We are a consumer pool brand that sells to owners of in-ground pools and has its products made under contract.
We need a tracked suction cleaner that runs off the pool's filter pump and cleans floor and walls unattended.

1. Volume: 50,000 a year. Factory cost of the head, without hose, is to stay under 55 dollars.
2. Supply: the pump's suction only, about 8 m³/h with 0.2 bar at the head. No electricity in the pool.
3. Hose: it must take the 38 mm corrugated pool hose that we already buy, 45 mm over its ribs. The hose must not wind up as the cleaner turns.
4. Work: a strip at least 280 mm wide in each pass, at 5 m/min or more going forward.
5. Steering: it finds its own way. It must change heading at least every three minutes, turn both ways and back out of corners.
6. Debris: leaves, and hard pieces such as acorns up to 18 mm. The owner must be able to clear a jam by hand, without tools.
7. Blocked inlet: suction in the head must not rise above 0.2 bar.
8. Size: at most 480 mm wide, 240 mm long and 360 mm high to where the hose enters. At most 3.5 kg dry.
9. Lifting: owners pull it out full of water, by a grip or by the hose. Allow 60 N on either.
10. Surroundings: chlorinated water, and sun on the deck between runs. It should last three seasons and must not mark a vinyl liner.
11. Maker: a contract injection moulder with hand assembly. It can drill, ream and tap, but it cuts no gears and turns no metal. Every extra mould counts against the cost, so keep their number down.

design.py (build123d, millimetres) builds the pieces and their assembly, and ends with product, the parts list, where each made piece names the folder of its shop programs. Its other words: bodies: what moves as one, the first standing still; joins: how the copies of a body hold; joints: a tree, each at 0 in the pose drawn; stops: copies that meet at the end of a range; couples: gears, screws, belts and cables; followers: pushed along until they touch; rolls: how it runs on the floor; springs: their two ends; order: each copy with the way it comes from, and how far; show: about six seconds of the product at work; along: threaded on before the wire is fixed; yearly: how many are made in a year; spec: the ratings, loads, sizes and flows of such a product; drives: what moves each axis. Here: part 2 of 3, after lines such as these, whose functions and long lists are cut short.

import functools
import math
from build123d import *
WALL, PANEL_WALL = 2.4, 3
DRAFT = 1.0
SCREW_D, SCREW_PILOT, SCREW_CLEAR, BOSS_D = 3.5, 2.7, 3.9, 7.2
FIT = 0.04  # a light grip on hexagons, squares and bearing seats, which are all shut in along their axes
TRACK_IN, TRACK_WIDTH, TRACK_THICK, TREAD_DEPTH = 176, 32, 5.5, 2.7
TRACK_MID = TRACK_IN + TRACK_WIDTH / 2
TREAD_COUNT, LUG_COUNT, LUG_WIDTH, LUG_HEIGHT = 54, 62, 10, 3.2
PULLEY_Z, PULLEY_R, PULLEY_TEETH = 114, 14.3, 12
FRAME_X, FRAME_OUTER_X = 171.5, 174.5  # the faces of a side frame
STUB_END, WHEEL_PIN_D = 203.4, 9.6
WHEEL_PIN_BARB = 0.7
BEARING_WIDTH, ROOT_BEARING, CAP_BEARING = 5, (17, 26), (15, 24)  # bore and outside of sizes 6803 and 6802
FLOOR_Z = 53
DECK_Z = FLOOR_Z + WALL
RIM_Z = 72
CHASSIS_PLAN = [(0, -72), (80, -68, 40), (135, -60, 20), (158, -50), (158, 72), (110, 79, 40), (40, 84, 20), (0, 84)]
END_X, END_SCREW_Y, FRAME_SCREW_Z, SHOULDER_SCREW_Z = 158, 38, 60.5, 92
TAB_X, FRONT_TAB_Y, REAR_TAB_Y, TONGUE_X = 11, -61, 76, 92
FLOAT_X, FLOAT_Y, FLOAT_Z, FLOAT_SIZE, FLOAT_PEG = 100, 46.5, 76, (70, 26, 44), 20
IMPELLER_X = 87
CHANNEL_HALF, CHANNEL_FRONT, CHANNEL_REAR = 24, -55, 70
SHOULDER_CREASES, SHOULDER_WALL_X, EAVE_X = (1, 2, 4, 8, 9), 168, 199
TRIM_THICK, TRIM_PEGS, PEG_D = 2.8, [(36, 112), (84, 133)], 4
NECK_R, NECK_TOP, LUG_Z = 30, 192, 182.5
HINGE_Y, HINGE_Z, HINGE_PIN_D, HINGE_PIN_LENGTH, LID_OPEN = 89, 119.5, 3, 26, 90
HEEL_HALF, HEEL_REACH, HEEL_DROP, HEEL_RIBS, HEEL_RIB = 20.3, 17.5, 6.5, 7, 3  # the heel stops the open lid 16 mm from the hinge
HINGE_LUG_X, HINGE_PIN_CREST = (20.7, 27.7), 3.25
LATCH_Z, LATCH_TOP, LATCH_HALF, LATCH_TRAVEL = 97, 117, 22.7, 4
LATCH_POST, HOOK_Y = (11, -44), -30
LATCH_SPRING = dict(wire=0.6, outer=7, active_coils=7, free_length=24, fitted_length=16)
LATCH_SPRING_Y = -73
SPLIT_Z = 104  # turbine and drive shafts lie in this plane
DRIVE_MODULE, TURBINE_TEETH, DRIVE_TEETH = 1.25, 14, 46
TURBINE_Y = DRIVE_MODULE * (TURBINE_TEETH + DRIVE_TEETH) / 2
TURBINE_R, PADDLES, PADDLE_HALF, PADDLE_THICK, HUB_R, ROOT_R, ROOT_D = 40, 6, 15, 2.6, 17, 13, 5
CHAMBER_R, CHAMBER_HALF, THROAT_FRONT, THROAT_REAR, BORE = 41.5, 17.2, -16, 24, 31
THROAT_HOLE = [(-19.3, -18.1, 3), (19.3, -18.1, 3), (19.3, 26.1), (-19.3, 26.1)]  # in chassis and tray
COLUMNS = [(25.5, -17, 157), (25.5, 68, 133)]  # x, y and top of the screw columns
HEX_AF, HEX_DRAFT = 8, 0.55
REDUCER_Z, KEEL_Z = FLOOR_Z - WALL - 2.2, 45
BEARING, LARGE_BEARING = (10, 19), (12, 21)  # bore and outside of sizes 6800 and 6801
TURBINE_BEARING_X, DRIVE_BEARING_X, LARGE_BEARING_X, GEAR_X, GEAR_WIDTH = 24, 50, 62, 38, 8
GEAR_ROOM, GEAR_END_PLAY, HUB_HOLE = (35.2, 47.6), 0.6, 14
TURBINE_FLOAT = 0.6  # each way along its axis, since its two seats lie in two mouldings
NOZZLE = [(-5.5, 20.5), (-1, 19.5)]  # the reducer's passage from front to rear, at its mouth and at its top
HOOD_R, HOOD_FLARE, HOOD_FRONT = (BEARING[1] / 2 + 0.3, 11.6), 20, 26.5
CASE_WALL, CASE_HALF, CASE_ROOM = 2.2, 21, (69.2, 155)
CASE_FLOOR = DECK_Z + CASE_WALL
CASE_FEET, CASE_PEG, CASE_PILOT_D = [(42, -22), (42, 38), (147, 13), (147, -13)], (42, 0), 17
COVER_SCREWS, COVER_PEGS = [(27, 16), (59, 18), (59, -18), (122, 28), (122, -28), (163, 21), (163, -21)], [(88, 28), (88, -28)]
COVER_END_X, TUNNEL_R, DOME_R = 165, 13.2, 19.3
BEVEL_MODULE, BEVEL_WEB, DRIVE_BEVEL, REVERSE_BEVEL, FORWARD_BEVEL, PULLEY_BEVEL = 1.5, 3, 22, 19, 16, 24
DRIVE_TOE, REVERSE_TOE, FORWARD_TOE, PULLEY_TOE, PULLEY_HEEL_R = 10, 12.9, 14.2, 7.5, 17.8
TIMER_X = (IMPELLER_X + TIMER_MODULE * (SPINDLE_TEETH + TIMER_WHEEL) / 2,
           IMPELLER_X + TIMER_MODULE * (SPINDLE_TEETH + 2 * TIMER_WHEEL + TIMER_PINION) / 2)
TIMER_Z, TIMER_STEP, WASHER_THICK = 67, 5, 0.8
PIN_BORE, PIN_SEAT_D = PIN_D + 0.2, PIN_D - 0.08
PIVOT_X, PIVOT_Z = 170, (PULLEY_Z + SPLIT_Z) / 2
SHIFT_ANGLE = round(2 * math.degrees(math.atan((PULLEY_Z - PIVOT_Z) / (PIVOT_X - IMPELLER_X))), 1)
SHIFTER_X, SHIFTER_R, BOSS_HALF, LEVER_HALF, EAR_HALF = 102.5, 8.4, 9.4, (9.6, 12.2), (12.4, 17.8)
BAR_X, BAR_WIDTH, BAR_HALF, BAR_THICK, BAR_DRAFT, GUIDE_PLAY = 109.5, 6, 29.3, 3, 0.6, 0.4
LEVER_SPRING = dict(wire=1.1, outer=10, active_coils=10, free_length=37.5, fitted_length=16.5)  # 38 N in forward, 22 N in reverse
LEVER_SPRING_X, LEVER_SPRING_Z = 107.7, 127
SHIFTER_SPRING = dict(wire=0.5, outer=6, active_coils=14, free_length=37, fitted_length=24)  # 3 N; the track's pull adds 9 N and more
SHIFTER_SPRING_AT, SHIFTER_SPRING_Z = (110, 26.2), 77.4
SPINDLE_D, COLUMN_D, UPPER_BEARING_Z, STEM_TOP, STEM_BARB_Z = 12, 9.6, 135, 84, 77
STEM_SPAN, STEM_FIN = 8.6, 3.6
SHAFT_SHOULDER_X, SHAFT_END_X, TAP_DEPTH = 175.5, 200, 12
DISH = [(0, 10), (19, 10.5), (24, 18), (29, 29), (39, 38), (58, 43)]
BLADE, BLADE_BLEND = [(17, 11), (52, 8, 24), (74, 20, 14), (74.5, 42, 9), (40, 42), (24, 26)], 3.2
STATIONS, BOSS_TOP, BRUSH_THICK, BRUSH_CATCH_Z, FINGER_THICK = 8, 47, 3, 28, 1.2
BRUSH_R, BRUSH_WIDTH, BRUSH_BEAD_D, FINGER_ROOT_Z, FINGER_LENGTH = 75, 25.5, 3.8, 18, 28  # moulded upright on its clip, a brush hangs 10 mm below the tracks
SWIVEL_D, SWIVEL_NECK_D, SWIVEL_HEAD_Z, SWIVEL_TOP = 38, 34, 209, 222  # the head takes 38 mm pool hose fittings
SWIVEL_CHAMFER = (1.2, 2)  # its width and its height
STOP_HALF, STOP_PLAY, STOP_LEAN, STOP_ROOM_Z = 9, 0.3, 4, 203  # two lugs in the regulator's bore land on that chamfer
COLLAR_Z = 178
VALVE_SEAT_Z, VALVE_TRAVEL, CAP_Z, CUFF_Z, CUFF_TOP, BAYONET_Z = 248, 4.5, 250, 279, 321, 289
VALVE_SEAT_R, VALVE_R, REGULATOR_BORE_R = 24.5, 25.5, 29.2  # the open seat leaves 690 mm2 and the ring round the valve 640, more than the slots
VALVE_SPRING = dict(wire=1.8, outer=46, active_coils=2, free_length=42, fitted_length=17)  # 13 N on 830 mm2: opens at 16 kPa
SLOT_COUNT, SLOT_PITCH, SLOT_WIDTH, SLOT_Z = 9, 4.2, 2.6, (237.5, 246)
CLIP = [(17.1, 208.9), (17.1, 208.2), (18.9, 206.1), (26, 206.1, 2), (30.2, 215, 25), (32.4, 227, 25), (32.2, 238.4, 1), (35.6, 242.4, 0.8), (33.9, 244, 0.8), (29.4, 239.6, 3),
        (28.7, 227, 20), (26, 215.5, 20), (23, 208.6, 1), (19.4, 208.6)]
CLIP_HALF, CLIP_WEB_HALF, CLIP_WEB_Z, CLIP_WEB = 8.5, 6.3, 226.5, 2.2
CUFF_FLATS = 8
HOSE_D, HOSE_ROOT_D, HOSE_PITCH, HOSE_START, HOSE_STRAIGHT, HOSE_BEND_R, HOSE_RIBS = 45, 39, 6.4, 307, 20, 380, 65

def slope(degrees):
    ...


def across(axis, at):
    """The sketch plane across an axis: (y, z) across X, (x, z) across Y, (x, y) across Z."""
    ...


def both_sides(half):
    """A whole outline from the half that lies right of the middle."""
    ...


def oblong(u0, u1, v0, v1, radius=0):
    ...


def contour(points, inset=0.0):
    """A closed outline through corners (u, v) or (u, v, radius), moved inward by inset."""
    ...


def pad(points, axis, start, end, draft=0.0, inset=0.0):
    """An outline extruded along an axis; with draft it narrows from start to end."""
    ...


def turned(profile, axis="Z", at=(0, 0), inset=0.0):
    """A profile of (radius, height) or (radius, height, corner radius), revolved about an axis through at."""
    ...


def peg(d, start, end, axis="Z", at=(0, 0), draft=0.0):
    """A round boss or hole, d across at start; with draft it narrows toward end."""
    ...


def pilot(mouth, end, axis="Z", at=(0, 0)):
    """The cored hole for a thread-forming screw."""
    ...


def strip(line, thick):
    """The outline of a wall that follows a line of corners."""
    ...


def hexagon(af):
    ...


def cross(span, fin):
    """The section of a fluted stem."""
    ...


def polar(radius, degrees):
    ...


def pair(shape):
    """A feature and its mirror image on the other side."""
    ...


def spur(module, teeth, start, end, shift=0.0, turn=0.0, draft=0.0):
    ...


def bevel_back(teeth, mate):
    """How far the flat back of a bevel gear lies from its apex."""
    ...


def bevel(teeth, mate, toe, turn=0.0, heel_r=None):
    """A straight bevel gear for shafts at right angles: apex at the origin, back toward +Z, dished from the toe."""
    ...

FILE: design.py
def make_wheel_pin():
    """About Z, with z = 0 under the cap, which holds the outer bearing by its inner ring."""
    r, catch = WHEEL_PIN_D / 2, FRAME_X - STUB_END - 0.1
    barb = turned([(0, catch), (r, catch), (r, catch - 0.8), (r - 1.1, catch - 4), (0, catch - 4)])
    with BuildPart() as part:
        add(turned([(0, 4.6), (8, 4.4, 10), (13.3, 3.2, 1), (13.4, 0.6), (9.2, 0.5), (8.8, 0.05), (r, 0), (r, catch), (0, catch)]))
        add(pair(Pos(WHEEL_PIN_BARB, 0) * barb))  # arcs of the shank, set outward: pinched together, they pass the stub's bore
        add(turned([(0, catch - 4), (3.1, catch - 4), (2.7, 1.6), (0, 1.6)]), mode=Mode.SUBTRACT)
        add(pad([(-1.6, catch - 5), (1.6, catch - 5), (1, catch + 17), (-1, catch + 17)], "Y", -8, 8), mode=Mode.SUBTRACT)
    return part.part


def make_pulley():
    """About Z, with z = 0 in the track's middle."""
    start, flange, end = SHAFT_SHOULDER_X - TRACK_MID, LUG_WIDTH / 2 + 1, TRACK_WIDTH / 2 - 1
    root, step = PULLEY_R - LUG_HEIGHT - 0.4, 360 / PULLEY_TEETH
    teeth = [polar(r, (k + a) * step) for k in range(PULLEY_TEETH) for r, a in ((root, 0.22), (PULLEY_R - 0.05, 0.33), (PULLEY_R - 0.05, 0.67), (root, 0.78))]
    with BuildPart() as part:
        add(pad(teeth, "Z", flange, start + 0.5, 0.55))
        add(peg(2 * PULLEY_R, flange, end, draft=0.55))
        add(peg(13, start, start + 1))
        add(turned([(6.6, start - 1), (8.9, start - 1), (8.7, -4), (6.8, -4)]), mode=Mode.SUBTRACT)
        add(turned([(6.8, -1.6), (8.8, -1.6), (8.95, flange + 2.4), (11.6, flange + 2.4), (11.8, end + 1), (6.6, end + 1)]), mode=Mode.SUBTRACT)
        add(peg(14, SHAFT_END_X - TRACK_MID + 3, end + 1), mode=Mode.SUBTRACT)
        add(pad(hexagon(HEX_AF + 0.1), "Z", start, SHAFT_END_X - TRACK_MID + 0.1, HEX_DRAFT), mode=Mode.SUBTRACT)
        add(peg(4.5, 0, end), mode=Mode.SUBTRACT)
    return part.part


# ---------------------------------------------------------------- Impellers
def make_stem():
    """Its top is forked; the barbs on the two prongs let go at a pull of about 35 N."""
    with BuildPart() as part:
        add(pad(cross(STEM_SPAN, STEM_FIN), "Z", 13, FLOOR_Z + 3))
        add(pad(cross(STEM_SPAN, STEM_FIN), "Z", FLOOR_Z + 3, STEM_TOP, HEX_DRAFT))
        add(pad(both_sides([(0, STEM_BARB_Z), (4, STEM_BARB_Z), (4.7, STEM_BARB_Z + 0.4), (4.7, STEM_BARB_Z + 1), (3.8, STEM_BARB_Z + 4), (0, STEM_BARB_Z + 4)]), "Y", -1, 1))
        add(pad(oblong(-STEM_FIN / 2, STEM_FIN / 2, STEM_BARB_Z - 14, STEM_TOP + 3, 1.5), "Y", -6, 6), mode=Mode.SUBTRACT)
        add([hole for z in (17, 23) for hole in pair(pad(oblong(2.9, 5, z, z + 2.5), "Y", -3, 3))], mode=Mode.SUBTRACT)
    return part.part


def dish(rise=0.0, floor=None):
    """The impeller's dished hub; with floor, all that lies under its underside lifted by rise."""
    line = [(r, z + rise) for r, z in DISH]
    corners = [line[0], *[(*p, 7) for p in line[1:-1]], line[-1]]
    if floor is not None:
        return turned([*corners, (DISH[-1][0], floor), (0, floor)])
    return turned(strip([(1, DISH[0][1] + 1.3), *[(r - 1, z + 1.3, 7) for r, z in DISH[1:-1]], (DISH[-1][0], DISH[-1][1] + 1.3)], 2.6))


def blade_root():
    """The blend between a blade and the dish; it fades out at both ends."""
    line, wires = [(20.5, 12.8), *DISH[2:-1], (50, 40.9)], []
    for k, ((r, z), (u, v, _)) in enumerate(zip(line, strip(line, 2))):
        here, into, size = Vector(r, 0, z), Vector(u - r, 0, v - z), BLADE_BLEND if 0 < k < len(line) - 1 else 1
        wires.append(Wire.make_polygon([here - into * size, *[here + into + Vector(0, way * (size + 1), 0) for way in (1, -1)]]))
    return Solid.make_loft(wires, ruled=True)


def make_impeller():
    with BuildPart() as part:
        add(dish())
        add(turned([(0, DISH[0][1]), (7.2, DISH[0][1] + 0.3), (6.6, BOSS_TOP), (0, BOSS_TOP)]))
        vane = pad(BLADE, "Y", -3, 3) & pad([(-1.3, 5), (1.3, 5), (1.9, 46), (-1.9, 46)], "X", 0, 80)
        cheek = [(BRUSH_THICK / 2 - 0.03, 46), (BRUSH_THICK / 2 + 0.12, BRUSH_CATCH_Z + 2.6), (BRUSH_THICK / 2 + 0.6, BRUSH_CATCH_Z + 2), (BRUSH_THICK / 2 + 0.6, BRUSH_CATCH_Z),
                 (BRUSH_THICK / 2 + 0.05, BRUSH_CATCH_Z), (BRUSH_THICK / 2 + 0.1, 25), (BRUSH_THICK / 2 + 2.2, 25), (BRUSH_THICK / 2 + 2.6, 46)]
        holder = [pad([(way * y, z) for y, z in cheek], "X", 38, 56) & pad([(38, 24), (55.6, 24), (56, 46), (37.6, 46)], "Y", -6, 6) for way in (1, -1)]
        above = turned([(0, 60), (0, DISH[0][1] + 1.5), *[(r - 1, z + 1.5) for r, z in DISH[1:-1]], (DISH[-1][0] - 1, DISH[-1][1] + 1.3), (DISH[-1][0] - 1, 60)])
        vane, holder = vane - above + blade_root(), [wall - above for wall in holder]
        for k in range(STATIONS):
            add([piece.moved(Rot(0, 0, k * 360 / STATIONS)) for piece in ([vane] if k % 4 else holder)])
        add(make_stem(), mode=Mode.SUBTRACT)
    return part.part


def brush_bead():
    """The lower edge of a brush's clip, from its outer end at the origin."""
    return peg(BRUSH_BEAD_D, -BRUSH_WIDTH - 1, 0, "X")


def make_brush_clip():
    """Flat in the XZ plane, x being the radius on the impeller."""
    half, root = BRUSH_THICK / 2, FINGER_ROOT_Z
    outline = [(36.5, 32.5), (42, 37), (58, 40), (BRUSH_R, 40, 10), (BRUSH_R, root), (BRUSH_R - BRUSH_WIDTH - 0.5, root), (36.5, 23.6)]
    with BuildPart() as part:
        add(pad(outline, "Y", -half - 1, half + 1) & pad(both_sides([(0.7, root - 1), (0.7, root + 3), (half, root + 5), (half, 45)]), "X", 20, 80))
        add(brush_bead().moved(Pos(BRUSH_R, 0, root)))
        add(pad(both_sides([(0, BRUSH_CATCH_Z + 0.1), (half + 0.5, BRUSH_CATCH_Z + 0.1), (half + 0.5, BRUSH_CATCH_Z + 1.2), (half - 0.1, BRUSH_CATCH_Z + 2.4), (0, BRUSH_CATCH_Z + 2.4)]), "X", 40, 54))
        add(pad(strip([(36.5, 31.5), (36.5, 23.6, 1.6), (57.3, 23.6, 1.6), (57.3, 37)], 2.4), "Y", -half - 1.6, half + 1.6))  # embraces the holder's walls
    return part.part


def make_brush():
    """Three flat fingers, the second shot on the clip's bead."""
    thin, tip = FINGER_THICK / 2, -FINGER_LENGTH
    outline = [(0, 0), (0, -8, 60), (-2.5, tip), (-44, tip), (-28, -15, 18), (-BRUSH_WIDTH, -3.5), (-BRUSH_WIDTH, 0)]
    slits = [pad(strip([(x, -4.5), (x - 1.5, -16, 18), (x - lean, tip - 2)], 1.6), "Y", -3, 3) for x, lean in ((-17.5, 12), (-8.5, 7))]
    plan = pad(outline, "Y", -thin - 1.2, thin + 1.2).cut(*slits)
    with BuildPart() as part:
        add(plan & pad(oblong(-50, 5, tip - 1, 0), "Y", -thin, thin))
        add([plan & pad(oblong(-50, 5, z, z + 1.2), "Y", -3, 3) for z in (tip + 1.7, tip + 4.7, tip + 7.7)])  # bristle ribs across the three fingers
        add(peg(BRUSH_BEAD_D + 2 * FINGER_THICK, -BRUSH_WIDTH, 0, "X") & pad(oblong(-50, 5, -5, 0.6), "Y", -5, 5))
        add(brush_bead(), mode=Mode.SUBTRACT)
    return part.part


def keel(wall=0.0, top=REDUCER_Z):
    half = [(0, CHANNEL_FRONT - 10), (20, CHANNEL_FRONT - 10), (20, -42, 8), (12, -24, 40), (9.5, -6, 3), (0, -6)]
    return pad(both_sides(half), "Z", top, 23.5 + wall, DRAFT, wall - (top - REDUCER_Z) * slope(DRAFT))


def nozzle(wall=0.0):
    """The reducer's passage narrows to a jet that is aimed at the paddles."""
    levels = zip((REDUCER_Z, FLOOR_Z - WALL + 12), (13.9, 13.6), NOZZLE)
    return Solid.make_loft([across("Z", z) * contour(oblong(-half, half, *span, 3), -wall) for z, half, span in levels], ruled=True)


def make_reducer():
    mouth, low = oblong(-CHAMBER_HALF, CHAMBER_HALF, THROAT_FRONT, THROAT_REAR, 2), FLOOR_Z - WALL
    with BuildPart() as part:
        add(keel())
        add(keel(2) & pad(oblong(-30, 30, -80, -26), "Z", 60, 0, DRAFT), mode=Mode.SUBTRACT)
        add(pad(oblong(-30, 30, -80, -26.1), "Z", 50, KEEL_Z, DRAFT), mode=Mode.SUBTRACT)
        add(pad(both_sides([(0, -26), (14, -26), (19.5, -16), (19.5, 27, 3), (0, 27)]), "Z", REDUCER_Z, low))
        add(pad(mouth, "Z", low, low + 12, 0.6, 1.1))
        add(pair(pad([(15, low + 8.2), (17.2, low + 8.2), (17.2, low + 9), (15.9, low + 12), (15, low + 12)], "Y", 1, 11)))
        add(keel(2, low + 13) & pad(oblong(-30, 30, -24.3, 0), "Z", low + 13, 0, DRAFT), mode=Mode.SUBTRACT)
        add(nozzle(), mode=Mode.SUBTRACT)
        add([peg(3, 20, 30, at=(0, y)) for y in (-50, -16)], mode=Mode.SUBTRACT)  # drains
        add(pad(oblong(-13.72, 13.72, THROAT_FRONT + 3.5, 0, 2), "Z", low, low + 13, -0.6) - nozzle(2.2), mode=Mode.SUBTRACT)
    return part.part


# ---------------------------------------------------------------- Swivel, regulator and hose
def make_thrust_washer():
    with BuildPart() as part:
        add(turned(oblong(BORE / 2 + 1, 26, NECK_TOP, NECK_TOP + 1)))
    return part.part


def make_swivel():
    """The regulator's two clips catch in the groove under the head."""
    foot, neck, head, groove = NECK_TOP + 1, SWIVEL_NECK_D / 2, SWIVEL_D / 2, SWIVEL_HEAD_Z - 3
    with BuildPart() as part:
        add(turned([(BORE / 2 + 0.1, foot), (25, foot), (25, foot + 2.2), (neck + 0.8, foot + 2.7), (neck + 0.8, groove - 2.5), (head, groove - 1), (head, groove - 0.1), (neck, groove),
                    (neck, SWIVEL_HEAD_Z - 0.02), (head, SWIVEL_HEAD_Z + 0.02), (head, SWIVEL_TOP - SWIVEL_CHAMFER[1]), (head - SWIVEL_CHAMFER[0], SWIVEL_TOP), (BORE / 2 - 0.2, SWIVEL_TOP)]))
    return part.part


def collar_window():
    return pad(oblong(-7.2, 7.2, LUG_Z - 0.1, 193.2), "X", 28.5, 60, -DRAFT, 0.1)


def make_collar():
    roof, hole = NECK_TOP + 3.8, SWIVEL_D / 2 + 0.2
    with BuildPart() as part:
        add(turned([(NECK_R + 1.7, COLLAR_Z), (34.6, COLLAR_Z), (33, 195, 1), (26, 199.5), (hole, 199.5), (hole, roof), (25.4, roof), (25.5, NECK_TOP + 1.4), (26.6, NECK_TOP + 1.4),
                    (26.6, NECK_TOP + 0.1), (28.2, NECK_TOP + 0.1), (28.3, 194), (NECK_R + 0.4, 193.5), (NECK_R + 0.9, COLLAR_Z + 2)]))
        flat = pad(oblong(25, 34.7, -10.6, 10.6), "Z", COLLAR_Z, 196, 4) - turned([(0, COLLAR_Z), (33.4, COLLAR_Z), (31.2, 194.5), (27, 197), (0, 197)])
        add([flat.moved(Rot(0, 0, 90 * k)) for k in range(4)])  # round each window
        add([collar_window().moved(Rot(0, 0, 90 * k)) for k in range(4)], mode=Mode.SUBTRACT)
    return part.part


def regulator_room():
    """Inside the regulator's body: one bore for the swivel and the valve, and the valve's seat, which stands up as a ring."""
    r, seat = SWIVEL_D / 2 + 0.12, VALVE_SEAT_Z
    return turned([(0, SWIVEL_HEAD_Z + 0.2), (r, SWIVEL_HEAD_Z + 0.2), (r + 0.25, 235), (21, 236), (VALVE_SEAT_R - 0.1, 243), (VALVE_SEAT_R, seat), (VALVE_R + 0.6, seat),
                   (VALVE_R + 0.9, seat - 1.4), (REGULATOR_BORE_R - 0.6, seat - 1.4), (REGULATOR_BORE_R, seat), (REGULATOR_BORE_R + 0.15, 260), (0, 260)])


def regulator_stop(way):
    """A lug in the bore, at the front or the rear, that keeps the swivel off the valve; and the room under it, which is open downward between the clips."""
    head, (wide, high), top = SWIVEL_D / 2, SWIVEL_CHAMFER, SWIVEL_TOP + STOP_PLAY
    wedge = pad(oblong(-STOP_HALF, STOP_HALF, way * 12, way * 30), "Z", STOP_ROOM_Z, top + 1, STOP_LEAN)
    lug = turned([(head - wide, top), (head + 1, top - 2 * high), (head + 1, top + 0.4), (head - wide + 0.05, top + 0.4)])
    room = turned([(0, STOP_ROOM_Z), (head + 0.5, STOP_ROOM_Z), (head + wide / 4, top - 1.25 * high), (head - wide, top), (0, top)])
    return lug & wedge, room & wedge


def make_regulator_body():
    neck, root = CLIP_WEB / 2, CLIP_WEB
    web = [(u, CLIP_WEB_Z + v) for u, v in ((21, -neck), (25.5, -neck), (29.5, -root - 0.4), (29.5, root + 0.4), (25.5, neck), (21, neck))]
    face = pad(both_sides([(CLIP_HALF - 2, 205), (CLIP_HALF + 0.5, 224, 20), (CLIP_HALF, 244.4, 5)]), "X", 10, 40)
    with BuildPart() as part:
        add(turned([(0, SWIVEL_HEAD_Z + 0.4), (19, SWIVEL_HEAD_Z + 0.4), (21.4, SWIVEL_HEAD_Z + 1), (22.2, 226), (23, 234, 12), (30.4, 245.5), (33.4, 247.5), (33.4, CAP_Z), (31.2, CAP_Z),
                    (31.2, CAP_Z + 3), (0, CAP_Z + 3)]))
        add(regulator_room(), mode=Mode.SUBTRACT)
        for lug, room in map(regulator_stop, (1, -1)):
            add(lug)
            add(room, mode=Mode.SUBTRACT)
        for way in (1, -1):
            add(pair(pad(CLIP, "Y", 0, way * (CLIP_HALF + 1), 0.6, -0.03) & face))
            add(pair(pad(web, "Y", 0, way * CLIP_WEB_HALF, 0.6)))
        for way in (1, -1):
            places = [(k - (SLOT_COUNT - 1) / 2) * SLOT_PITCH for k in range(SLOT_COUNT)]
            add([pad(oblong(x - SLOT_WIDTH / 2, x + SLOT_WIDTH / 2, *SLOT_Z, 1), "Y", way * 10, way * 36, -0.6, 0.12) for x in places], mode=Mode.SUBTRACT)
            add(pad([(-10, 225.5, 0.6), (10, 225.5, 0.6), (3.5, 231, 6), (0, 236.5, 1.5), (-3.5, 231, 6)], "Y", way * 14, way * 30, -0.6), mode=Mode.SUBTRACT)
    return part.part


def make_valve():
    r, low, top = SWIVEL_D / 2, SWIVEL_TOP + 1, VALVE_SEAT_Z + WALL
    with BuildPart() as part:
        add(turned([(BORE / 2 + 1, low), (r - 0.05, low), (r + 0.2, VALVE_SEAT_Z), (VALVE_R, VALVE_SEAT_Z), (VALVE_R, top), (21, top),
                    (20.9, top + 2.6), (BORE / 2 + 2.6, top + 2.6), (BORE / 2 + 1.3, VALVE_SEAT_Z + 1)]))
        add([pad(oblong(16.9, 20, -2, 2), "Z", VALVE_SEAT_Z + 1, cap_roof() - VALVE_TRAVEL, 0.6).moved(Rot(0, 0, 120 * k)) for k in range(3)])
    return part.part


def cap_roof():
    return VALVE_SEAT_Z + WALL + VALVE_SPRING["fitted_length"]


def cap_room():
    roof = cap_roof()
    return turned([(0, CAP_Z - 5), (31.25, CAP_Z - 5), (31.25, CAP_Z + 3), (31.1, roof - 3), (28, roof), (18, roof), (17.55, 312), (0, 312)])

def make_regulator_cap():
    roof = cap_roof()
    with BuildPart() as part:
        add(turned([(0, CAP_Z), (33.8, CAP_Z), (33.55, roof + 1.8, 5), (21.6, roof + 3.6, 2), (21.4, CUFF_Z), (20.55, CUFF_Z), (20.3, 303), (19.6, 304), (0, 304)]))
        add(cap_room(), mode=Mode.SUBTRACT)
        add([peg(4, way * 19, way * 24, "Y", (0, BAYONET_Z), 1) for way in (1, -1)])
    return part.part


def cuff_room():
    """The socket for the regulator with the two ways in for its pins, and the socket for the hose."""
    entry = pad([(6, -15), (13, -14), (14.2, -20.6), (7.6, -23.6)], "Z", CUFF_Z - 1, BAYONET_Z - 2.4, 0.6)
    socket = turned([(0, CUFF_Z - 5), (20.8, CUFF_Z - 5), (20.5, HOSE_START - 2), (17, HOSE_START - 2), (17, HOSE_START), (0, HOSE_START)])
    return socket.fuse(entry, entry.moved(Rot(0, 0, 180))), peg(HOSE_D - 0.1, HOSE_START, CUFF_TOP + 5, draft=-0.55)


def make_cuff():
    """The hose's twist lock: each pin of the regulator enters from below under a bridge and is turned into a window."""
    window = [(-2.2, BAYONET_Z - 2.05, 1), (2.2, BAYONET_Z - 2.05), (3.2, BAYONET_Z - 1.6), (4.5, BAYONET_Z - 2.7), (14, BAYONET_Z - 2.7), (14, BAYONET_Z + 5, 2),
              (5, BAYONET_Z + 5, 6), (-2.2, BAYONET_Z + 2, 1)]
    bridge = turned([(22, CUFF_Z), (26.4, CUFF_Z), (26.4, BAYONET_Z - 3.1), (22, BAYONET_Z - 2.5)]) & pad([(-5, -30), (-8, -20), (4, -10), (19, -12), (17, -30)], "Z", 270, 300)
    arc = [(-8, BAYONET_Z - 4), (17, BAYONET_Z - 4), (17, BAYONET_Z + 6, 4), (6, BAYONET_Z + 10, 14), (-5.5, BAYONET_Z + 6, 8)]
    brow = turned([(22, BAYONET_Z - 5), (25.4, BAYONET_Z - 5), (25.4, BAYONET_Z + 5), (24.3, BAYONET_Z + 11), (22, BAYONET_Z + 11)]) & pad(arc, "Y", -10, -30, 3)
    with BuildPart() as part:
        add(turned([(0, CUFF_Z), (23.6, CUFF_Z), (24, 304), (26.2, 308), (26.2, CUFF_TOP, 1.5), (0, CUFF_TOP)]))
        add(pad([polar(27.5, 360 / CUFF_FLATS * k) for k in range(CUFF_FLATS)], "Z", CUFF_Z, CUFF_TOP), mode=Mode.INTERSECT)  # flats for the fingers
        add([piece.moved(Rot(0, 0, turn)) for piece in (bridge, brow) for turn in (0, 180)])
        add(cuff_room(), mode=Mode.SUBTRACT)
        add([pad(window, "Y", -12, -30, -0.6).moved(Rot(0, 0, turn)) for turn in (0, 180)], mode=Mode.SUBTRACT)
    return part.part


def hose_station(run):
    """The plane across the hose, so far along it."""
    angle = max(run - HOSE_STRAIGHT, 0) / HOSE_BEND_R
    centre = (HOSE_BEND_R * (1 - math.cos(angle)), 0, HOSE_START + min(run, HOSE_STRAIGHT) + HOSE_BEND_R * math.sin(angle))
    return Plane(centre, x_dir=(0, 1, 0), z_dir=(math.sin(angle), 0, math.cos(angle)))


def make_hose():
    """The first 0.4 m of the leader hose."""
    rib = [(0, HOSE_ROOT_D), (0.2, HOSE_D), (0.45, HOSE_D), (0.65, HOSE_ROOT_D)]
    rings = [((k + at) * HOSE_PITCH, d / 2) for k in range(HOSE_RIBS) for at, d in rib]
    with BuildPart() as part:
        add(Solid.make_loft([Wire.make_circle(r, hose_station(run)) for run, r in rings], ruled=True))
        runs = [-1, *(k * HOSE_PITCH * 2 for k in range(2, HOSE_RIBS // 2 + 2))]
        add(Solid.make_loft([Wire.make_circle(HOSE_ROOT_D / 2 - 1, hose_station(run)) for run in runs], ruled=True), mode=Mode.SUBTRACT)
    return part.part


# ---------------------------------------------------------------- Chassis
def post(at, top, seat=0.0):
    """A hollow post on the chassis floor and the room in it; seat: a collar on top for a sliding piece."""
    x, y = at
    outside = peg(BOSS_D + 0.6, top, DECK_Z, at=at, draft=-1.2)
    if seat:
        outside += peg(5.8, top, top + seat, at=at)
    r, neck = SCREW_PILOT / 2, top + seat - 12.5
    return outside, turned([(0, FLOOR_Z), (2.9, FLOOR_Z), (2.3, neck - 1), (r - 0.05, neck), (r + 0.08, top + seat), (0, top + seat)], at=(x, y))


def end_bosses():
    """Screw bosses on the right end wall: y, z and how far they reach."""
    return [(way * END_SCREW_Y, z, reach) for way in (1, -1) for z, reach in ((FRAME_SCREW_Z, FRAME_X), (SHOULDER_SCREW_Z, SHOULDER_WALL_X))]


def make_chassis():
    plan, spring_end = both_sides(CHASSIS_PLAN), LATCH_SPRING_Y + LATCH_SPRING["fitted_length"]
    posts = [post((side * x, y), SPLIT_Z - WALL) for x, y, _ in COLUMNS for side in (1, -1)]
    posts += [post((side * LATCH_POST[0], LATCH_POST[1]), LATCH_Z, WALL + 0.3) for side in (1, -1)]
    with BuildPart() as part:
        add(pad(plan, "Z", FLOOR_Z, RIM_Z, 0.6))
        add(pad(plan, "Z", DECK_Z, RIM_Z + 1, -0.6, 2.6), mode=Mode.SUBTRACT)
        add(pair(pad(oblong(145, 170, -26, 26), "Z", DECK_Z, RIM_Z + 1, -0.6)), mode=Mode.SUBTRACT)
        for way in (1, -1):
            y = way * END_SCREW_Y
            add(pair(pad(oblong(END_X - 3.2, END_X - 0.05, y - 8, y + 8), "Z", DECK_Z, SHOULDER_SCREW_Z + 5, 0.6)))
            add(pair(pad([(141, DECK_Z), (156.5, DECK_Z), (156.5, 88), (154, 88)], "Y", y + way * 5.5 - 1.1, y + way * 5.5 + 1.1)
                     & pad(oblong(130, 160, y + way * 5.5 - 1.1, y + way * 5.5 + 1.1), "Z", DECK_Z, 90, 0.6)))
            add(pair(pad(oblong(y - 1.3, y + 1.3, FLOOR_Z + 1, 75), "X", END_X - 1.5, FRAME_X, 0.6)))
            for span, fin, low, high in ((16, 2.8, DECK_Z, FLOAT_Z), (10, 2.2, FLOAT_Z, FLOAT_Z + 26)):
                add([side for x in (-FLOAT_PEG, FLOAT_PEG) for side in pair(pad([(FLOAT_X + x + u, way * FLOAT_Y + v) for u, v in cross(span, fin)], "Z", low, high, 0.6))])
        add([side for y, z, reach in end_bosses() for side in pair(peg(BOSS_D + 0.4, END_X - 1.5, reach, "X", (y, z), 0.6))])
        add([side for y in (FRONT_TAB_Y, REAR_TAB_Y) for side in pair(peg(BOSS_D, DECK_Z, FLOOR_Z + 12, at=(TAB_X, y), draft=0.6))])
        ribs = [[(58, -68), (58, 81.5)], [(58, -28), (157, -28)], [(58, 28), (157, 28)], [(35, -70), (35, -38), (58, -38)], [(35, 83), (35, 58), (58, 58)]]
        add([side for line in ribs for side in pair(pad(strip(line, 1.8), "Z", DECK_Z, DECK_Z + 8, 0.6))])
        add([outside for outside, _ in posts])
        add(pad([(-3.7, spring_end), (3.7, spring_end), (3.7, spring_end + 2.6), (1.2, spring_end + 2.6), (1.2, spring_end + 9), (-1.2, spring_end + 9),
                 (-1.2, spring_end + 2.6), (-3.7, spring_end + 2.6)], "Z", LATCH_Z - 0.4, DECK_Z, -0.6))
        add(pad(oblong(-3.7, 3.7, spring_end, spring_end + 2.6), "Z", LATCH_Z - 0.4, LATCH_Z + 5, 0.6))
        add([room for _, room in posts], mode=Mode.SUBTRACT)
        add(pad(THROAT_HOLE, "Z", 45, 60), mode=Mode.SUBTRACT)
        add(pair(peg(CASE_PILOT_D + 0.2, 45, 60, at=(IMPELLER_X, 0))), mode=Mode.SUBTRACT)
        add(pair(pad(oblong(CASE_PEG[0] - 3.2, CASE_PEG[0] + 3.2, CASE_PEG[1] - 2.6, CASE_PEG[1] + 2.6, 2.5), "Z", 45, 60)), mode=Mode.SUBTRACT)
        add([h for spot in CASE_FEET for h in pair(peg(SCREW_CLEAR + 0.4, 45, 60, at=spot))], mode=Mode.SUBTRACT)
        add([h for y in (FRONT_TAB_Y, REAR_TAB_Y) for h in pair(pilot(FLOOR_Z, 70, at=(TAB_X, y)))], mode=Mode.SUBTRACT)
        add([h for y, z, reach in end_bosses() for h in pair(pilot(reach, END_X - 4, "X", (y, z)))], mode=Mode.SUBTRACT)
    return part.part


def make_float():
    """About the middle of its underside. Closed-cell polyethylene foam."""
    length, width, height = FLOAT_SIZE
    with BuildPart() as part:
        add(pad(oblong(-length / 2, length / 2, -width / 2, width / 2, 5), "Z", 0, height, DRAFT))
        fillet(part.faces().sort_by(Axis.Z)[-1].edges(), 3)
        add([peg(9.4, 0, 28, at=(x, 0), draft=0.6) for x in (-FLOAT_PEG, FLOAT_PEG)], mode=Mode.SUBTRACT)
    return part.part


# ---------------------------------------------------------------- Turbine
def chamber(end, wall=0.0):
    """The turbine's round chamber from the split to the height end, wall outside the water."""
    r, half = CHAMBER_R + wall, CHAMBER_HALF + wall
    drum = peg(2 * r, -30, 30, "X", (TURBINE_Y, SPLIT_Z))
    return drum & pad(oblong(-half, half, -40, 100), "Z", SPLIT_Z, end, 0.6)


def lower_passage(wall=0.0, end=FLOOR_Z - WALL):
    throat = oblong(-CHAMBER_HALF, CHAMBER_HALF, THROAT_FRONT, THROAT_REAR, 2)
    return chamber(40, wall) + pad([(u, v, r if v < 0 else 0) for u, v, r in throat], "Z", SPLIT_Z, end, 0.6, -wall)


def reducer_catches():
    return pair(pad(oblong(0, 12, FLOOR_Z + 5.7, FLOOR_Z + 10.5), "X", 15, 60, -DRAFT))


def hinge_lug():
    """It stands on the lower housing's flange with its whole foot, and leans back, clear of the lid's edge."""
    outline = [(HINGE_Y - 13, SPLIT_Z - 1), (HINGE_Y + 0.5, SPLIT_Z - 1), (HINGE_Y + 0.5, HINGE_Z - 3.3), (HINGE_Y + 3.3, HINGE_Z - 1.5, 2),
               (HINGE_Y + 3.3, HINGE_Z + 3.3, 3.2), (HINGE_Y - 3.2, HINGE_Z + 3.3, 3.2)]
    pocket = [(HINGE_Y - 9.5, SPLIT_Z), (HINGE_Y - 2, SPLIT_Z), (HINGE_Y - 2, SPLIT_Z + 11), (HINGE_Y - 4, SPLIT_Z + 11)]
    lug = pad(outline, "X", 19, HINGE_LUG_X[1], 0.6, -0.02) & pad(oblong(HINGE_LUG_X[0], 30, 70, 100), "Z", SPLIT_Z, 125, 0.6)
    return lug - pad(pocket, "X", HINGE_LUG_X[1], HINGE_LUG_X[0] + 2.8, DRAFT)


def make_lower_housing():
    stop, (inner, outer), under = HINGE_Y - HEEL_DROP, HINGE_LUG_X, SPLIT_Z - WALL
    flange = [(0, THROAT_FRONT - 4), (18, THROAT_FRONT - 4), (22, -22.5), (30.5, -22.5, 4), (30.5, -11, 3), (21.4, -8), (21.4, 61), (30.5, 63, 3), (30.5, 73, 3), (outer, 75),
              (outer, HINGE_Y + 0.5), (inner, HINGE_Y + 0.5), (inner, stop), (0, stop)]
    with BuildPart() as part:
        add(lower_passage(WALL))
        add(pad(both_sides(flange), "Z", under, SPLIT_Z))
        add(pair(hinge_lug()))
        rib = pad([(THROAT_REAR, SPLIT_Z - 1), (stop, SPLIT_Z - 1), (stop - 0.3, SPLIT_Z - 14), (72, 68, 30), (50, 58, 30), (THROAT_REAR, 58)], "X", 10, 25)
        add(pair(rib & pad(oblong(CHAMBER_HALF - 1, CHAMBER_HALF + WALL - 0.6, 0, 100), "Z", SPLIT_Z, FLOOR_Z, 0.6)))
        brace = [(CHAMBER_HALF + 0.5, stop - 9), (outer, stop - 9), (outer, HINGE_Y), (outer - WALL, HINGE_Y), (outer - WALL, stop - 0.3), (CHAMBER_HALF + 0.5, stop - 0.3)]
        add(pair(pad(brace, "Z", under, under - 10, 0.6) - pad(oblong(19.6, outer - WALL, stop - 9 + WALL, stop - 0.3 - WALL), "Z", under, under - 11, -0.6)))  # a box under each lug
        add(lower_passage(0, 45), mode=Mode.SUBTRACT)
        add(peg(HUB_HOLE, -30, 30, "X", (TURBINE_Y, SPLIT_Z)), mode=Mode.SUBTRACT)
        add([h for x, y, _ in COLUMNS for h in pair(peg(SCREW_CLEAR, 100, 110, at=(x, y)))], mode=Mode.SUBTRACT)
        add(peg(HINGE_PIN_D, -30, 30, "X", (HINGE_Y, HINGE_Z)), mode=Mode.SUBTRACT)
        add(reducer_catches(), mode=Mode.SUBTRACT)
    return part.part


def upper_passage(wall=0.0, end=NECK_TOP):
    riser = pad([(-CHAMBER_HALF, THROAT_FRONT - 0.6, 2), (CHAMBER_HALF, THROAT_FRONT - 0.6, 2), (CHAMBER_HALF, THROAT_REAR), (-CHAMBER_HALF, THROAT_REAR)], "Z", SPLIT_Z, SPLIT_Z + CHAMBER_R - 2 + wall, 0.6, -wall)
    return chamber(170, wall) + riser + peg(BORE + 1.9 * wall - 0.1, end, SPLIT_Z + CHAMBER_R - 3, draft=-0.55)


def hood(wall=0.0):
    """The stepped saddle that keeps a turbine bearing in its seat and covers the pinion; its sides flare, to clear both as the lid swings."""
    steps, flare = [], math.radians(HOOD_FLARE)
    for r, (start, end) in zip(HOOD_R, ((CHAMBER_HALF + WALL + 0.05, GEAR_ROOM[0] + 1), GEAR_ROOM)):
        foot, peak = (r + wall) / math.cos(flare), (r + wall) / math.sin(flare)
        tent = [(TURBINE_Y - foot, SPLIT_Z), (TURBINE_Y + foot, SPLIT_Z), (TURBINE_Y, SPLIT_Z + peak, r + wall)]
        steps.append(pad(tent, "X", 10, 60) & pad(oblong(start - 0.8 * wall, end + wall, 0, 80), "Z", SPLIT_Z, 140, 0.6))
    return steps[0] + steps[1]


def hood_edge():
    """What a saddle leaves to the gearbox's cover."""
    return pad([(0, SPLIT_Z), (HOOD_FRONT + 2.6, SPLIT_Z), (HOOD_FRONT + 3.4, SPLIT_Z + 16), (0, SPLIT_Z + 16)], "X", GEAR_ROOM[0] - CASE_WALL - 0.8, 60)


def heel():
    """A ribbed plate behind the hinge, which lands on the lower housing when the lid stands open."""
    under, end, pitch = HINGE_Z - HEEL_DROP, HINGE_Y + HEEL_REACH, (2 * HEEL_HALF - HEEL_RIB) / (HEEL_RIBS - 1)
    front = COLUMNS[1][1]
    root = [(front, SPLIT_Z), (HINGE_Y - 7.6, SPLIT_Z), (HINGE_Y - 7.4, under), (end, under), (end - 0.1, under + WALL)]
    rib = pad([*root, (HINGE_Y + 3.4, HINGE_Z + 0.5), (HINGE_Y + 2.6, HINGE_Z + 3.4, 4), (HINGE_Y - 4, HINGE_Z + 7.5, 8), (front + 0.5, HINGE_Z + 11)], "X", -30, 30)
    plate = pad([*root, (front + 0.5, under + WALL)], "X", -30, 30) & pad(oblong(-HEEL_HALF, HEEL_HALF, 60, 120), "Z", SPLIT_Z, 135, 0.6)
    places = [(k - (HEEL_RIBS - 1) / 2) * pitch for k in range(HEEL_RIBS)]
    return [plate, *[rib & pad(oblong(x - HEEL_RIB / 2, x + HEEL_RIB / 2, 60, 120), "Z", SPLIT_Z, 135, 0.6) for x in places]]


def hinge_bores():
    return pair(peg(HINGE_PIN_D + 0.3, HINGE_LUG_X[1] - HINGE_PIN_LENGTH - 0.1, HEEL_HALF + 1, "X", (HINGE_Y, HINGE_Z)))


def make_upper_housing():
    top = SPLIT_Z + WALL
    with BuildPart() as part:
        add(upper_passage(WALL))
        add([c for x, y, high in COLUMNS for c in pair(peg(12.4, SPLIT_Z, high, at=(x, y), draft=0.6))])
        for (x, y, _), ahead, high in zip(COLUMNS, (2, 4), (SPLIT_Z + CHAMBER_R + 0.3, COLUMNS[1][2])):
            add(pair(pad(oblong(16.5, x - 3.2, y - ahead, y + 4), "Z", SPLIT_Z, high, 0.6)))
        add(pair(hood(2).cut(hood_edge(), pad(oblong(0, 60, 0, 80), "Z", SPLIT_Z, SPLIT_Z + 0.3))))
        add(pad(oblong(-11, 11, HOOK_Y - 4.2, THROAT_FRONT - 1), "Z", SPLIT_Z, top))
        add(pair(pad([(HOOK_Y - 4.2, top), (THROAT_FRONT - 1.5, top), (THROAT_FRONT - 1.5, top + 9)], "X", 8, 12) & pad(oblong(8.6, 10.9, -50, 0), "Z", top, top + 10, DRAFT)))
        add(heel())
        add(upper_passage(0, NECK_TOP + 1), mode=Mode.SUBTRACT)
        add(pair(hood()), mode=Mode.SUBTRACT)
        add(peg(HUB_HOLE, -30, 30, "X", (TURBINE_Y, SPLIT_Z)), mode=Mode.SUBTRACT)
        for x, y, high in COLUMNS:
            add(pair(turned([(0, SPLIT_Z), (4.8, SPLIT_Z), (4.1, SPLIT_Z + 1.5), (4.1 - (high - top) * slope(0.6), high - WALL), (0, high - WALL)], at=(x, y))), mode=Mode.SUBTRACT)
        add([h for x, y, high in COLUMNS for h in pair(peg(SCREW_CLEAR, high - 5, high + 1, at=(x, y)))], mode=Mode.SUBTRACT)
        add(pad(oblong(-7, 7, HOOK_Y - 0.6, HOOK_Y + LATCH_TRAVEL + 4.6), "Z", SPLIT_Z - 1, top + 1), mode=Mode.SUBTRACT)
        add(hinge_bores(), mode=Mode.SUBTRACT)
    return part.part


def make_turbine_hub():
    """About Z. Six keyhole grooves take the paddles' roots."""
    half, step = PADDLE_HALF + 0.5, 360 / PADDLES
    pocket = [(6.9, 19), (8.7, 21), (10.3, 12), (13, 10), (15, 13)]  # radius and angle from the middle of a lobe
    with BuildPart() as part:
        for way in (1, -1):
            add(peg(2 * HUB_R, 0, way * half, draft=0.6))
            add(peg(12.8, way * half, way * TURBINE_BEARING_X, draft=0.6))
        for way in (1, -1):
            add(pad(hexagon(HEX_AF - FIT), "Z", way * TURBINE_BEARING_X, 0, HEX_DRAFT), mode=Mode.SUBTRACT)
            for k in range(PADDLES):
                groove = peg(ROOT_D, 0, way * (half + 1), at=(ROOT_R, 0), draft=-0.55) + pad(oblong(ROOT_R, 20, -1.5, 1.5), "Z", 0, way * (half + 1), -0.55)
                add(groove.moved(Rot(0, 0, k * step)), mode=Mode.SUBTRACT)
                add(pad([polar(r, (k + 0.5) * step + a) for r, a in pocket + [(r, -a) for r, a in pocket[::-1]]], "Z", way * (half + 1), way * 1.2, 0.55), mode=Mode.SUBTRACT)
    return part.part


def paddle_cup(mouth, wall=0.0):
    outline = oblong(19.5, 38.5, -13, 13, 8)
    return Solid.make_loft([across("Y", mouth) * contour(outline, wall), across("Y", wall - 5.5) * contour(outline, wall + 3.4)], ruled=True)


def make_paddle():
    """About the hub's axis Z, pointing along X; the cup opens toward the water."""
    half = PADDLE_THICK / 2
    with BuildPart() as part:
        add(peg(ROOT_D + 0.2, -PADDLE_HALF, PADDLE_HALF, at=(ROOT_R, 0)))
        add(pad(oblong(ROOT_R, 19, -PADDLE_HALF, PADDLE_HALF), "Y", -half, half))
        add(pad(oblong(18, TURBINE_R - 0.2, -PADDLE_HALF, PADDLE_HALF, 3), "Y", -half, half))
        add(paddle_cup(-half))
        add(paddle_cup(half, 2), mode=Mode.SUBTRACT)
    return part.part


def journal(size, start, draft=0.0):
    """The seat of a bearing's inner ring, with a lead-in at the end that the ring comes from."""
    r, lead = (size[0] + FIT / 2) / 2, 2.3
    return turned([(0, start), (r - 0.3, start), (r, start + lead), (r + (BEARING_WIDTH - lead) * slope(draft), start + BEARING_WIDTH), (0, start + BEARING_WIDTH)])


def make_turbine_pinion():
    """About Z, which is the product's X."""
    inner, outer = TURBINE_BEARING_X, TURBINE_BEARING_X + BEARING_WIDTH
    with BuildPart() as part:
        add(spur(DRIVE_MODULE, TURBINE_TEETH, GEAR_X, GEAR_X + GEAR_WIDTH, 0.2, 0.5))
        add(peg(12.8, GEAR_X, outer, draft=0.6))
        add(journal(BEARING, inner))
        add(pad(hexagon(HEX_AF), "Z", inner, inner - 14, HEX_DRAFT))
        add(turned([(0, GEAR_ROOM[1]), (4.45, GEAR_ROOM[1]), (4.1, outer + 2.5), (2.3, outer), (2, inner - 14), (0, inner - 14)]), mode=Mode.SUBTRACT)
    return part.part


def race(size, outer):
    bore, outside = (d / 2 for d in size)
    with BuildPart() as part:
        add(turned(oblong(bore + 1.75, outside, 0, BEARING_WIDTH) if outer else oblong(bore, bore + 1.7, 0, BEARING_WIDTH)))
    return part.part


def make_large_inner_ring():
    return race(LARGE_BEARING, outer=False)


def make_large_outer_ring():
    return race(LARGE_BEARING, outer=True)


def make_root_inner_ring():
    return race(ROOT_BEARING, outer=False)


def make_root_outer_ring():
    return race(ROOT_BEARING, outer=True)


def make_cap_inner_ring():
    return race(CAP_BEARING, outer=False)


def make_cap_outer_ring():
    return race(CAP_BEARING, outer=True)


def make_bearing_inner_ring():
    return race(BEARING, outer=False)


def make_bearing_outer_ring():
    return race(BEARING, outer=True)


# ---------------------------------------------------------------- Gearboxes
def saddle(steps, at, wall):
    """A stepped trough about an axis along X through at: steps are (radius, from, to)."""
    rings = []
    for r, start, end in steps:
        lean = (r + wall) * slope(1.5)
        rings.append(turned([(0, start - wall - lean), (r + wall, start - wall), (r + wall, end + wall), (0, end + wall + lean)], "X", at))
    return rings


def drive_seats(wall):
    seats = [(size[1] / 2 + 0.06, x - 0.12, x + BEARING_WIDTH + 0.12) for size, x in ((BEARING, DRIVE_BEARING_X), (LARGE_BEARING, LARGE_BEARING_X))]
    return saddle([*seats, (7.6, 49 if wall else 45, 59), (8.6, 58, 71)], (0, SPLIT_Z), wall)


def bearing_pocket(size, mouth, floor, fit, at=(0, 0)):
    """The seat of a bearing's outer ring, fit wider than the ring, with a lead-in from its mouth."""
    r = (size[1] + fit) / 2
    return turned([(0, mouth), (r + 0.4, mouth), (r, floor + math.copysign(2.9, mouth - floor)), (r, floor), (0, floor)], at=at)


def rocked(shape, angle):
    """As it lies when it has rocked so far toward reverse."""
    return shape.rotate(Axis((PIVOT_X, 0, PIVOT_Z), (0, -1, 0)), angle)


def bar_faces(y):
    """The heights of the underside and the top of the shifter's bar, so far from its middle; the top lies on the cover at the tunnel's edge."""
    top, lean = SPLIT_Z + TUNNEL_R * slope(BAR_DRAFT), y * slope(BAR_DRAFT)
    return top - BAR_THICK + lean, top - lean


def bays(wall):
    """The two notches in which the shifter's bar runs; their floor is the stop for reverse. One has the well for the shifter's spring."""
    over_floor = rocked(pad(oblong(90, 130, bar_faces(CASE_HALF)[0] - wall, 130), "Y", -40, 40), SHIFT_ANGLE)
    plan = oblong(BAR_X - BAR_WIDTH / 2 - 0.5, BAR_X + BAR_WIDTH / 2 + 2, -BAR_HALF - 0.6, BAR_HALF + 0.6)
    well = peg(SHIFTER_SPRING["outer"] + 0.9 + 2 * wall, SPLIT_Z - 6, SHIFTER_SPRING_Z - wall, at=SHIFTER_SPRING_AT, draft=0.6)
    return [pad(plan, "Z", SPLIT_Z, 80, 0.6, -wall) & over_floor, well]


def case_body(wall=0.0):
    """The lower half of a gearbox, wall outside its room."""
    tubs = [pad(oblong(*GEAR_ROOM, -32, TURBINE_Y + 12, 3), "Z", SPLIT_Z, CASE_FLOOR - wall, 0.6, -wall),
            pad(oblong(*CASE_ROOM, -CASE_HALF, CASE_HALF, 4), "Z", SPLIT_Z, CASE_FLOOR - wall, 0.6, -wall),
            pad([(x, way * y) for way in (1, -1) for x, y in ((150, EAR_HALF[0] + 1), (PIVOT_X - 1, EAR_HALF[0] - 0.4))[::way]], "Z", SPLIT_Z, SPLIT_Z - 3 - wall, 0.6, -wall)]
    start, end = 24.3 if wall else 20, TURBINE_BEARING_X + BEARING_WIDTH + TURBINE_FLOAT
    turbine_seat = saddle([(BEARING[1] / 2 + 0.06, start, end), (7.6, 28, 36)], (TURBINE_Y, SPLIT_Z), wall)
    return tubs[0].fuse(*tubs[1:], *bays(wall), *drive_seats(wall), *turbine_seat)


def vault(half, top, start, end, wall):
    """A round-topped tunnel along X that stands on the split."""
    crown = half + wall - (top + wall - SPLIT_Z) * slope(DRAFT)
    outline = both_sides([(half + wall, SPLIT_Z), (crown, top + wall, crown - 0.2)])
    return pad(outline, "X", start - 5, end + 5) & pad(oblong(start, end, -40, 40), "Z", SPLIT_Z, 150, 0.6, -wall)


def cover_body(wall=0.0):
    """The upper half of a gearbox, wall outside its room."""
    slab, spindle = pad(oblong(*GEAR_ROOM, -60, 70), "Z", SPLIT_Z, 150, 0.6, -wall), (IMPELLER_X, 0)
    back, seat = PULLEY_Z + bevel_back(FORWARD_BEVEL, PULLEY_BEVEL), UPPER_BEARING_Z + BEARING_WIDTH + 0.2
    funnel = [(LEVER_SPRING_X - 0.7, 1.3, 120), (LEVER_SPRING_X, 0.25, LEVER_SPRING_Z + LEVER_SPRING["fitted_length"] + wall)]  # leads the spring in, and lets it lean
    rooms = [peg(2 * (32 + wall), 30, 55, "X", (0, SPLIT_Z)) & slab,
             vault(DOME_R, SPLIT_Z + DOME_R - 0.3, CASE_ROOM[0], IMPELLER_X + 4, wall),
             vault(DOME_R + 0.5, back + 1.2, IMPELLER_X, SHIFTER_X + 1, wall),
             vault(TUNNEL_R, PULLEY_Z + TUNNEL_R + 0.2, IMPELLER_X + 4, COVER_END_X - CASE_WALL, wall),
             peg(29.6 + 2 * wall, SPLIT_Z, back + 0.7 + wall, at=spindle, draft=0.6),
             peg(LARGE_BEARING[1] + 1.8 * wall, back, seat + 0.6 + wall, at=spindle, draft=DRAFT) if wall else bearing_pocket(LARGE_BEARING, back + 0.7, seat, 0.12, spindle),
             peg(16.4, back, seat + 0.6, at=spindle, draft=DRAFT),
             Solid.make_loft([Wire.make_circle(LEVER_SPRING["outer"] / 2 + play + 0.7 * wall, Plane((x, 0, z))) for x, play, z in funnel], ruled=True)]
    return rooms[0].fuse(*rooms[1:], *drive_seats(wall))


def case_flange(start, end):
    half = [(52, 25), (79, 25), (82, 32.5, 3), (127, 32.5, 3), (130, 25), (167.6, 25, 3), (167.6, EAR_HALF[1] + 0.4), (PIVOT_X + 4.6, EAR_HALF[1] + 0.4)]
    outline = [(22, 53.5, 3), (22, 11, 3), (32, 11), (32, -36, 4), (52, -36, 4), *[(x, -y, *r) for x, y, *r in half], *half[::-1], (52, 53.5, 4)]
    return pad(outline, "Z", start, end)


def timer_seat(k):
    """The top of the boss round a timer pin."""
    return TIMER_Z + k * TIMER_STEP - WASHER_THICK


@functools.cache
def make_gearbox_case_a(reamed=True):
    """The seats of the pins are reamed: the timer's from cored holes, the shifter's through both ears at once."""
    spindle, (inner, outer) = (IMPELLER_X, 0), EAR_HALF
    ear = pad([(PIVOT_X - 4.5, SPLIT_Z - 1), (PIVOT_X + 4.5, SPLIT_Z - 1), (PIVOT_X + 4.3, PIVOT_Z + 4.3, 4.2), (PIVOT_X - 4.3, PIVOT_Z + 4.3, 4.2)], "Y", -30, 30)
    gusset = pad([(CASE_ROOM[1] + 1, SPLIT_Z - 3.5), (167, SPLIT_Z - 3.5), (167, SPLIT_Z - 6), (CASE_ROOM[1] + 1, SPLIT_Z - 20)], "Y", -30, 30)
    with BuildPart() as part:
        add(case_body(CASE_WALL))
        add(pad(oblong(0, 200, -60, 80), "Z", SPLIT_Z, 150), mode=Mode.SUBTRACT)
        add(case_flange(SPLIT_Z - WALL, SPLIT_Z))
        add([peg(BOSS_D, SPLIT_Z - 1, SPLIT_Z - 12, at=spot, draft=0.6) for spot in COVER_SCREWS])
        add([gusset & pad(oblong(150, 180, way * 11 - 1.1, way * 11 + 1.1), "Z", SPLIT_Z, 80, 0.6) for way in (1, -1)])
        add(case_body(), mode=Mode.SUBTRACT)
        add([ear & pad(oblong(160, 180, way * inner, way * outer), "Z", SPLIT_Z, 115, 0.6) for way in (1, -1)])
        add([peg(BOSS_D + 0.2, CASE_FLOOR, CASE_FLOOR + 11, at=spot, draft=0.6) for spot in CASE_FEET])
        add([peg(CASE_PILOT_D, DECK_Z, FLOOR_Z + 0.2, at=spindle, draft=1), peg(5, DECK_Z, FLOOR_Z + 0.4, at=CASE_PEG, draft=2)])
        add(peg(LARGE_BEARING[1] + 5, CASE_FLOOR, CASE_FLOOR + BEARING_WIDTH + 0.6, at=spindle, draft=1))
        add(pad(oblong(IMPELLER_X + 12, CASE_ROOM[1] + 0.5, -1, 1), "Z", CASE_FLOOR, CASE_FLOOR + BEARING_WIDTH, 0.6))
        for k, x in enumerate(TIMER_X):
            add([peg(9, CASE_FLOOR, TIMER_Z - 1.6, at=(x, 0), draft=0.6), peg(6.4, TIMER_Z - 1.6, timer_seat(k), at=(x, 0), draft=0.6)])
            add(peg(PIN_SEAT_D, timer_seat(k), DECK_Z, at=(x, 0)) if reamed else peg(3.4, timer_seat(k), DECK_Z, at=(x, 0), draft=DRAFT), mode=Mode.SUBTRACT)
        add(bearing_pocket(LARGE_BEARING, CASE_FLOOR + BEARING_WIDTH + 0.6, CASE_FLOOR, 0.12, spindle), mode=Mode.SUBTRACT)
        add([peg(16.4, CASE_FLOOR, CASE_FLOOR - 0.5, at=spindle), peg(SPINDLE_D + 0.8, CASE_FLOOR, FLOOR_Z, at=spindle, draft=0.6)], mode=Mode.SUBTRACT)
        add([pilot(DECK_Z, CASE_FLOOR + 12, at=spot) for spot in CASE_FEET] + [pilot(SPLIT_Z, SPLIT_Z - 16, at=spot) for spot in COVER_SCREWS], mode=Mode.SUBTRACT)
        add([peg(PEG_D + 0.1, SPLIT_Z - WALL, SPLIT_Z, at=spot) for spot in COVER_PEGS], mode=Mode.SUBTRACT)
        if reamed:
            add(peg(PIN_SEAT_D, -30, 30, "Y", (PIVOT_X, PIVOT_Z)), mode=Mode.SUBTRACT)
    return part.part


def make_gearbox_case_b(reamed=True):
    return mirror(make_gearbox_case_a(reamed), Plane.YZ)


def turbine_way():
    """What a cover leaves open, so that the turbine lifts out under the open lid."""
    edge = pad([(HOOD_FRONT, SPLIT_Z), (HOOD_FRONT - 40 * slope(3), SPLIT_Z + 40), (80, SPLIT_Z + 40), (80, SPLIT_Z)], "X", 0, 56)
    return edge + pad(oblong(0, GEAR_ROOM[0] - CASE_WALL - 0.1, HOOD_FRONT - 4, 80), "Z", SPLIT_Z, SPLIT_Z + WALL + 1)


def shifter_port():
    half = [(LEVER_HALF[1] + 0.8, SPLIT_Z), (LEVER_HALF[1] + 0.5, PULLEY_Z + 1.2), (9, PULLEY_Z + 1.2), (8.8, PULLEY_Z + 9, 7)]
    return pad(both_sides(half), "X", COVER_END_X - 5, COVER_END_X + 1)


@functools.cache
def make_gearbox_cover_a():
    """Two long pegs find the case before the cover meets the spindle's bearing. Its flange is the shifter's stop for forward."""
    r = PEG_D / 2
    with BuildPart() as part:
        add(cover_body(CASE_WALL))
        add(pad(oblong(0, 200, -60, 80), "Z", 50, SPLIT_Z), mode=Mode.SUBTRACT)
        add(case_flange(SPLIT_Z, SPLIT_Z + WALL) - pad(oblong(COVER_END_X, 180, -EAR_HALF[1] - 0.6, EAR_HALF[1] + 0.6), "Z", 100, 110))
        add([turned([(0, SPLIT_Z), (r, SPLIT_Z), (r, SPLIT_Z - WALL), (r - 0.3, SPLIT_Z - 9), (r - 1.2, SPLIT_Z - 11), (0, SPLIT_Z - 11)], at=spot) for spot in COVER_PEGS])
        add([cover_body(), turbine_way(), shifter_port()], mode=Mode.SUBTRACT)
        add([peg(SCREW_CLEAR, 100, 110, at=spot) for spot in COVER_SCREWS], mode=Mode.SUBTRACT)
    return part.part


def make_gearbox_cover_b():
    return mirror(make_gearbox_cover_a(), Plane.YZ)

def make_drive_gear():
    """About Z, which is the product's X."""
    start, end, root = GEAR_X + 0.5, GEAR_X + GEAR_WIDTH - 0.5, DRIVE_MODULE * (DRIVE_TEETH / 2 - 1.45)
    with BuildPart() as part:
        add(spur(DRIVE_MODULE, DRIVE_TEETH, start, end, -0.2))
        add([turned([(6.55, face), (root - 2.5, face), (root - 2.7, floor), (6.75, floor)]) for face, floor in ((start, start + 2.3), (end, end - 2.3))], mode=Mode.SUBTRACT)
        add(peg(13, end - 2.3, DRIVE_BEARING_X, draft=0.6))
        add(peg(13.1, start, GEAR_ROOM[0] + GEAR_END_PLAY, draft=0.6))
        add(pad(hexagon(HEX_AF - FIT), "Z", DRIVE_BEARING_X, GEAR_ROOM[0], HEX_DRAFT), mode=Mode.SUBTRACT)
    return part.part


def make_drive_shaft():
    """About Z, which is the product's X, with its bevel gear."""
    back, step = IMPELLER_X - bevel_back(DRIVE_BEVEL, REVERSE_BEVEL), DRIVE_BEARING_X + BEARING_WIDTH
    with BuildPart() as part:
        add(bevel(DRIVE_BEVEL, REVERSE_BEVEL, DRIVE_TOE, 0.5).moved(Pos(0, 0, IMPELLER_X) * Rot(0, 180, 0)))
        add(peg(14.6, back, LARGE_BEARING_X + BEARING_WIDTH, draft=DRAFT))
        add(journal(LARGE_BEARING, LARGE_BEARING_X, 0.55))
        add(peg(11.4, LARGE_BEARING_X, step, draft=1.2))
        add(journal(BEARING, DRIVE_BEARING_X))
        add(pad(hexagon(HEX_AF), "Z", DRIVE_BEARING_X, GEAR_X + 1, HEX_DRAFT))
        add(turned([(0, IMPELLER_X), (4.1, IMPELLER_X), (3.55, LARGE_BEARING_X), (2.7, DRIVE_BEARING_X + 2), (2, DRIVE_BEARING_X), (1.85, GEAR_X), (0, GEAR_X)]), mode=Mode.SUBTRACT)
    return part.part


def spindle_socket():
    """The stem stands against its roof; from there a bore runs up into the column."""
    return pad(cross(STEM_SPAN + 0.2, STEM_FIN + 0.2), "Z", FLOOR_Z + 3, STEM_TOP + 0.2, HEX_DRAFT) + peg(4.2, STEM_TOP, SPLIT_Z + 4, draft=0.55)


def spindle_windows():
    return pair(pad(oblong(-1.3, 1.3, STEM_BARB_Z - 0.1, STEM_BARB_Z + 4.4), "X", 3, 10, -0.6))


def spindle_hexagon(less=0.0):
    """The spindle's top, which carries the forward bevel."""
    return pad(hexagon(HEX_AF - less), "Z", PULLEY_Z + bevel_back(FORWARD_BEVEL, PULLEY_BEVEL) - BEVEL_WEB, UPPER_BEARING_Z + BEARING_WIDTH, HEX_DRAFT)
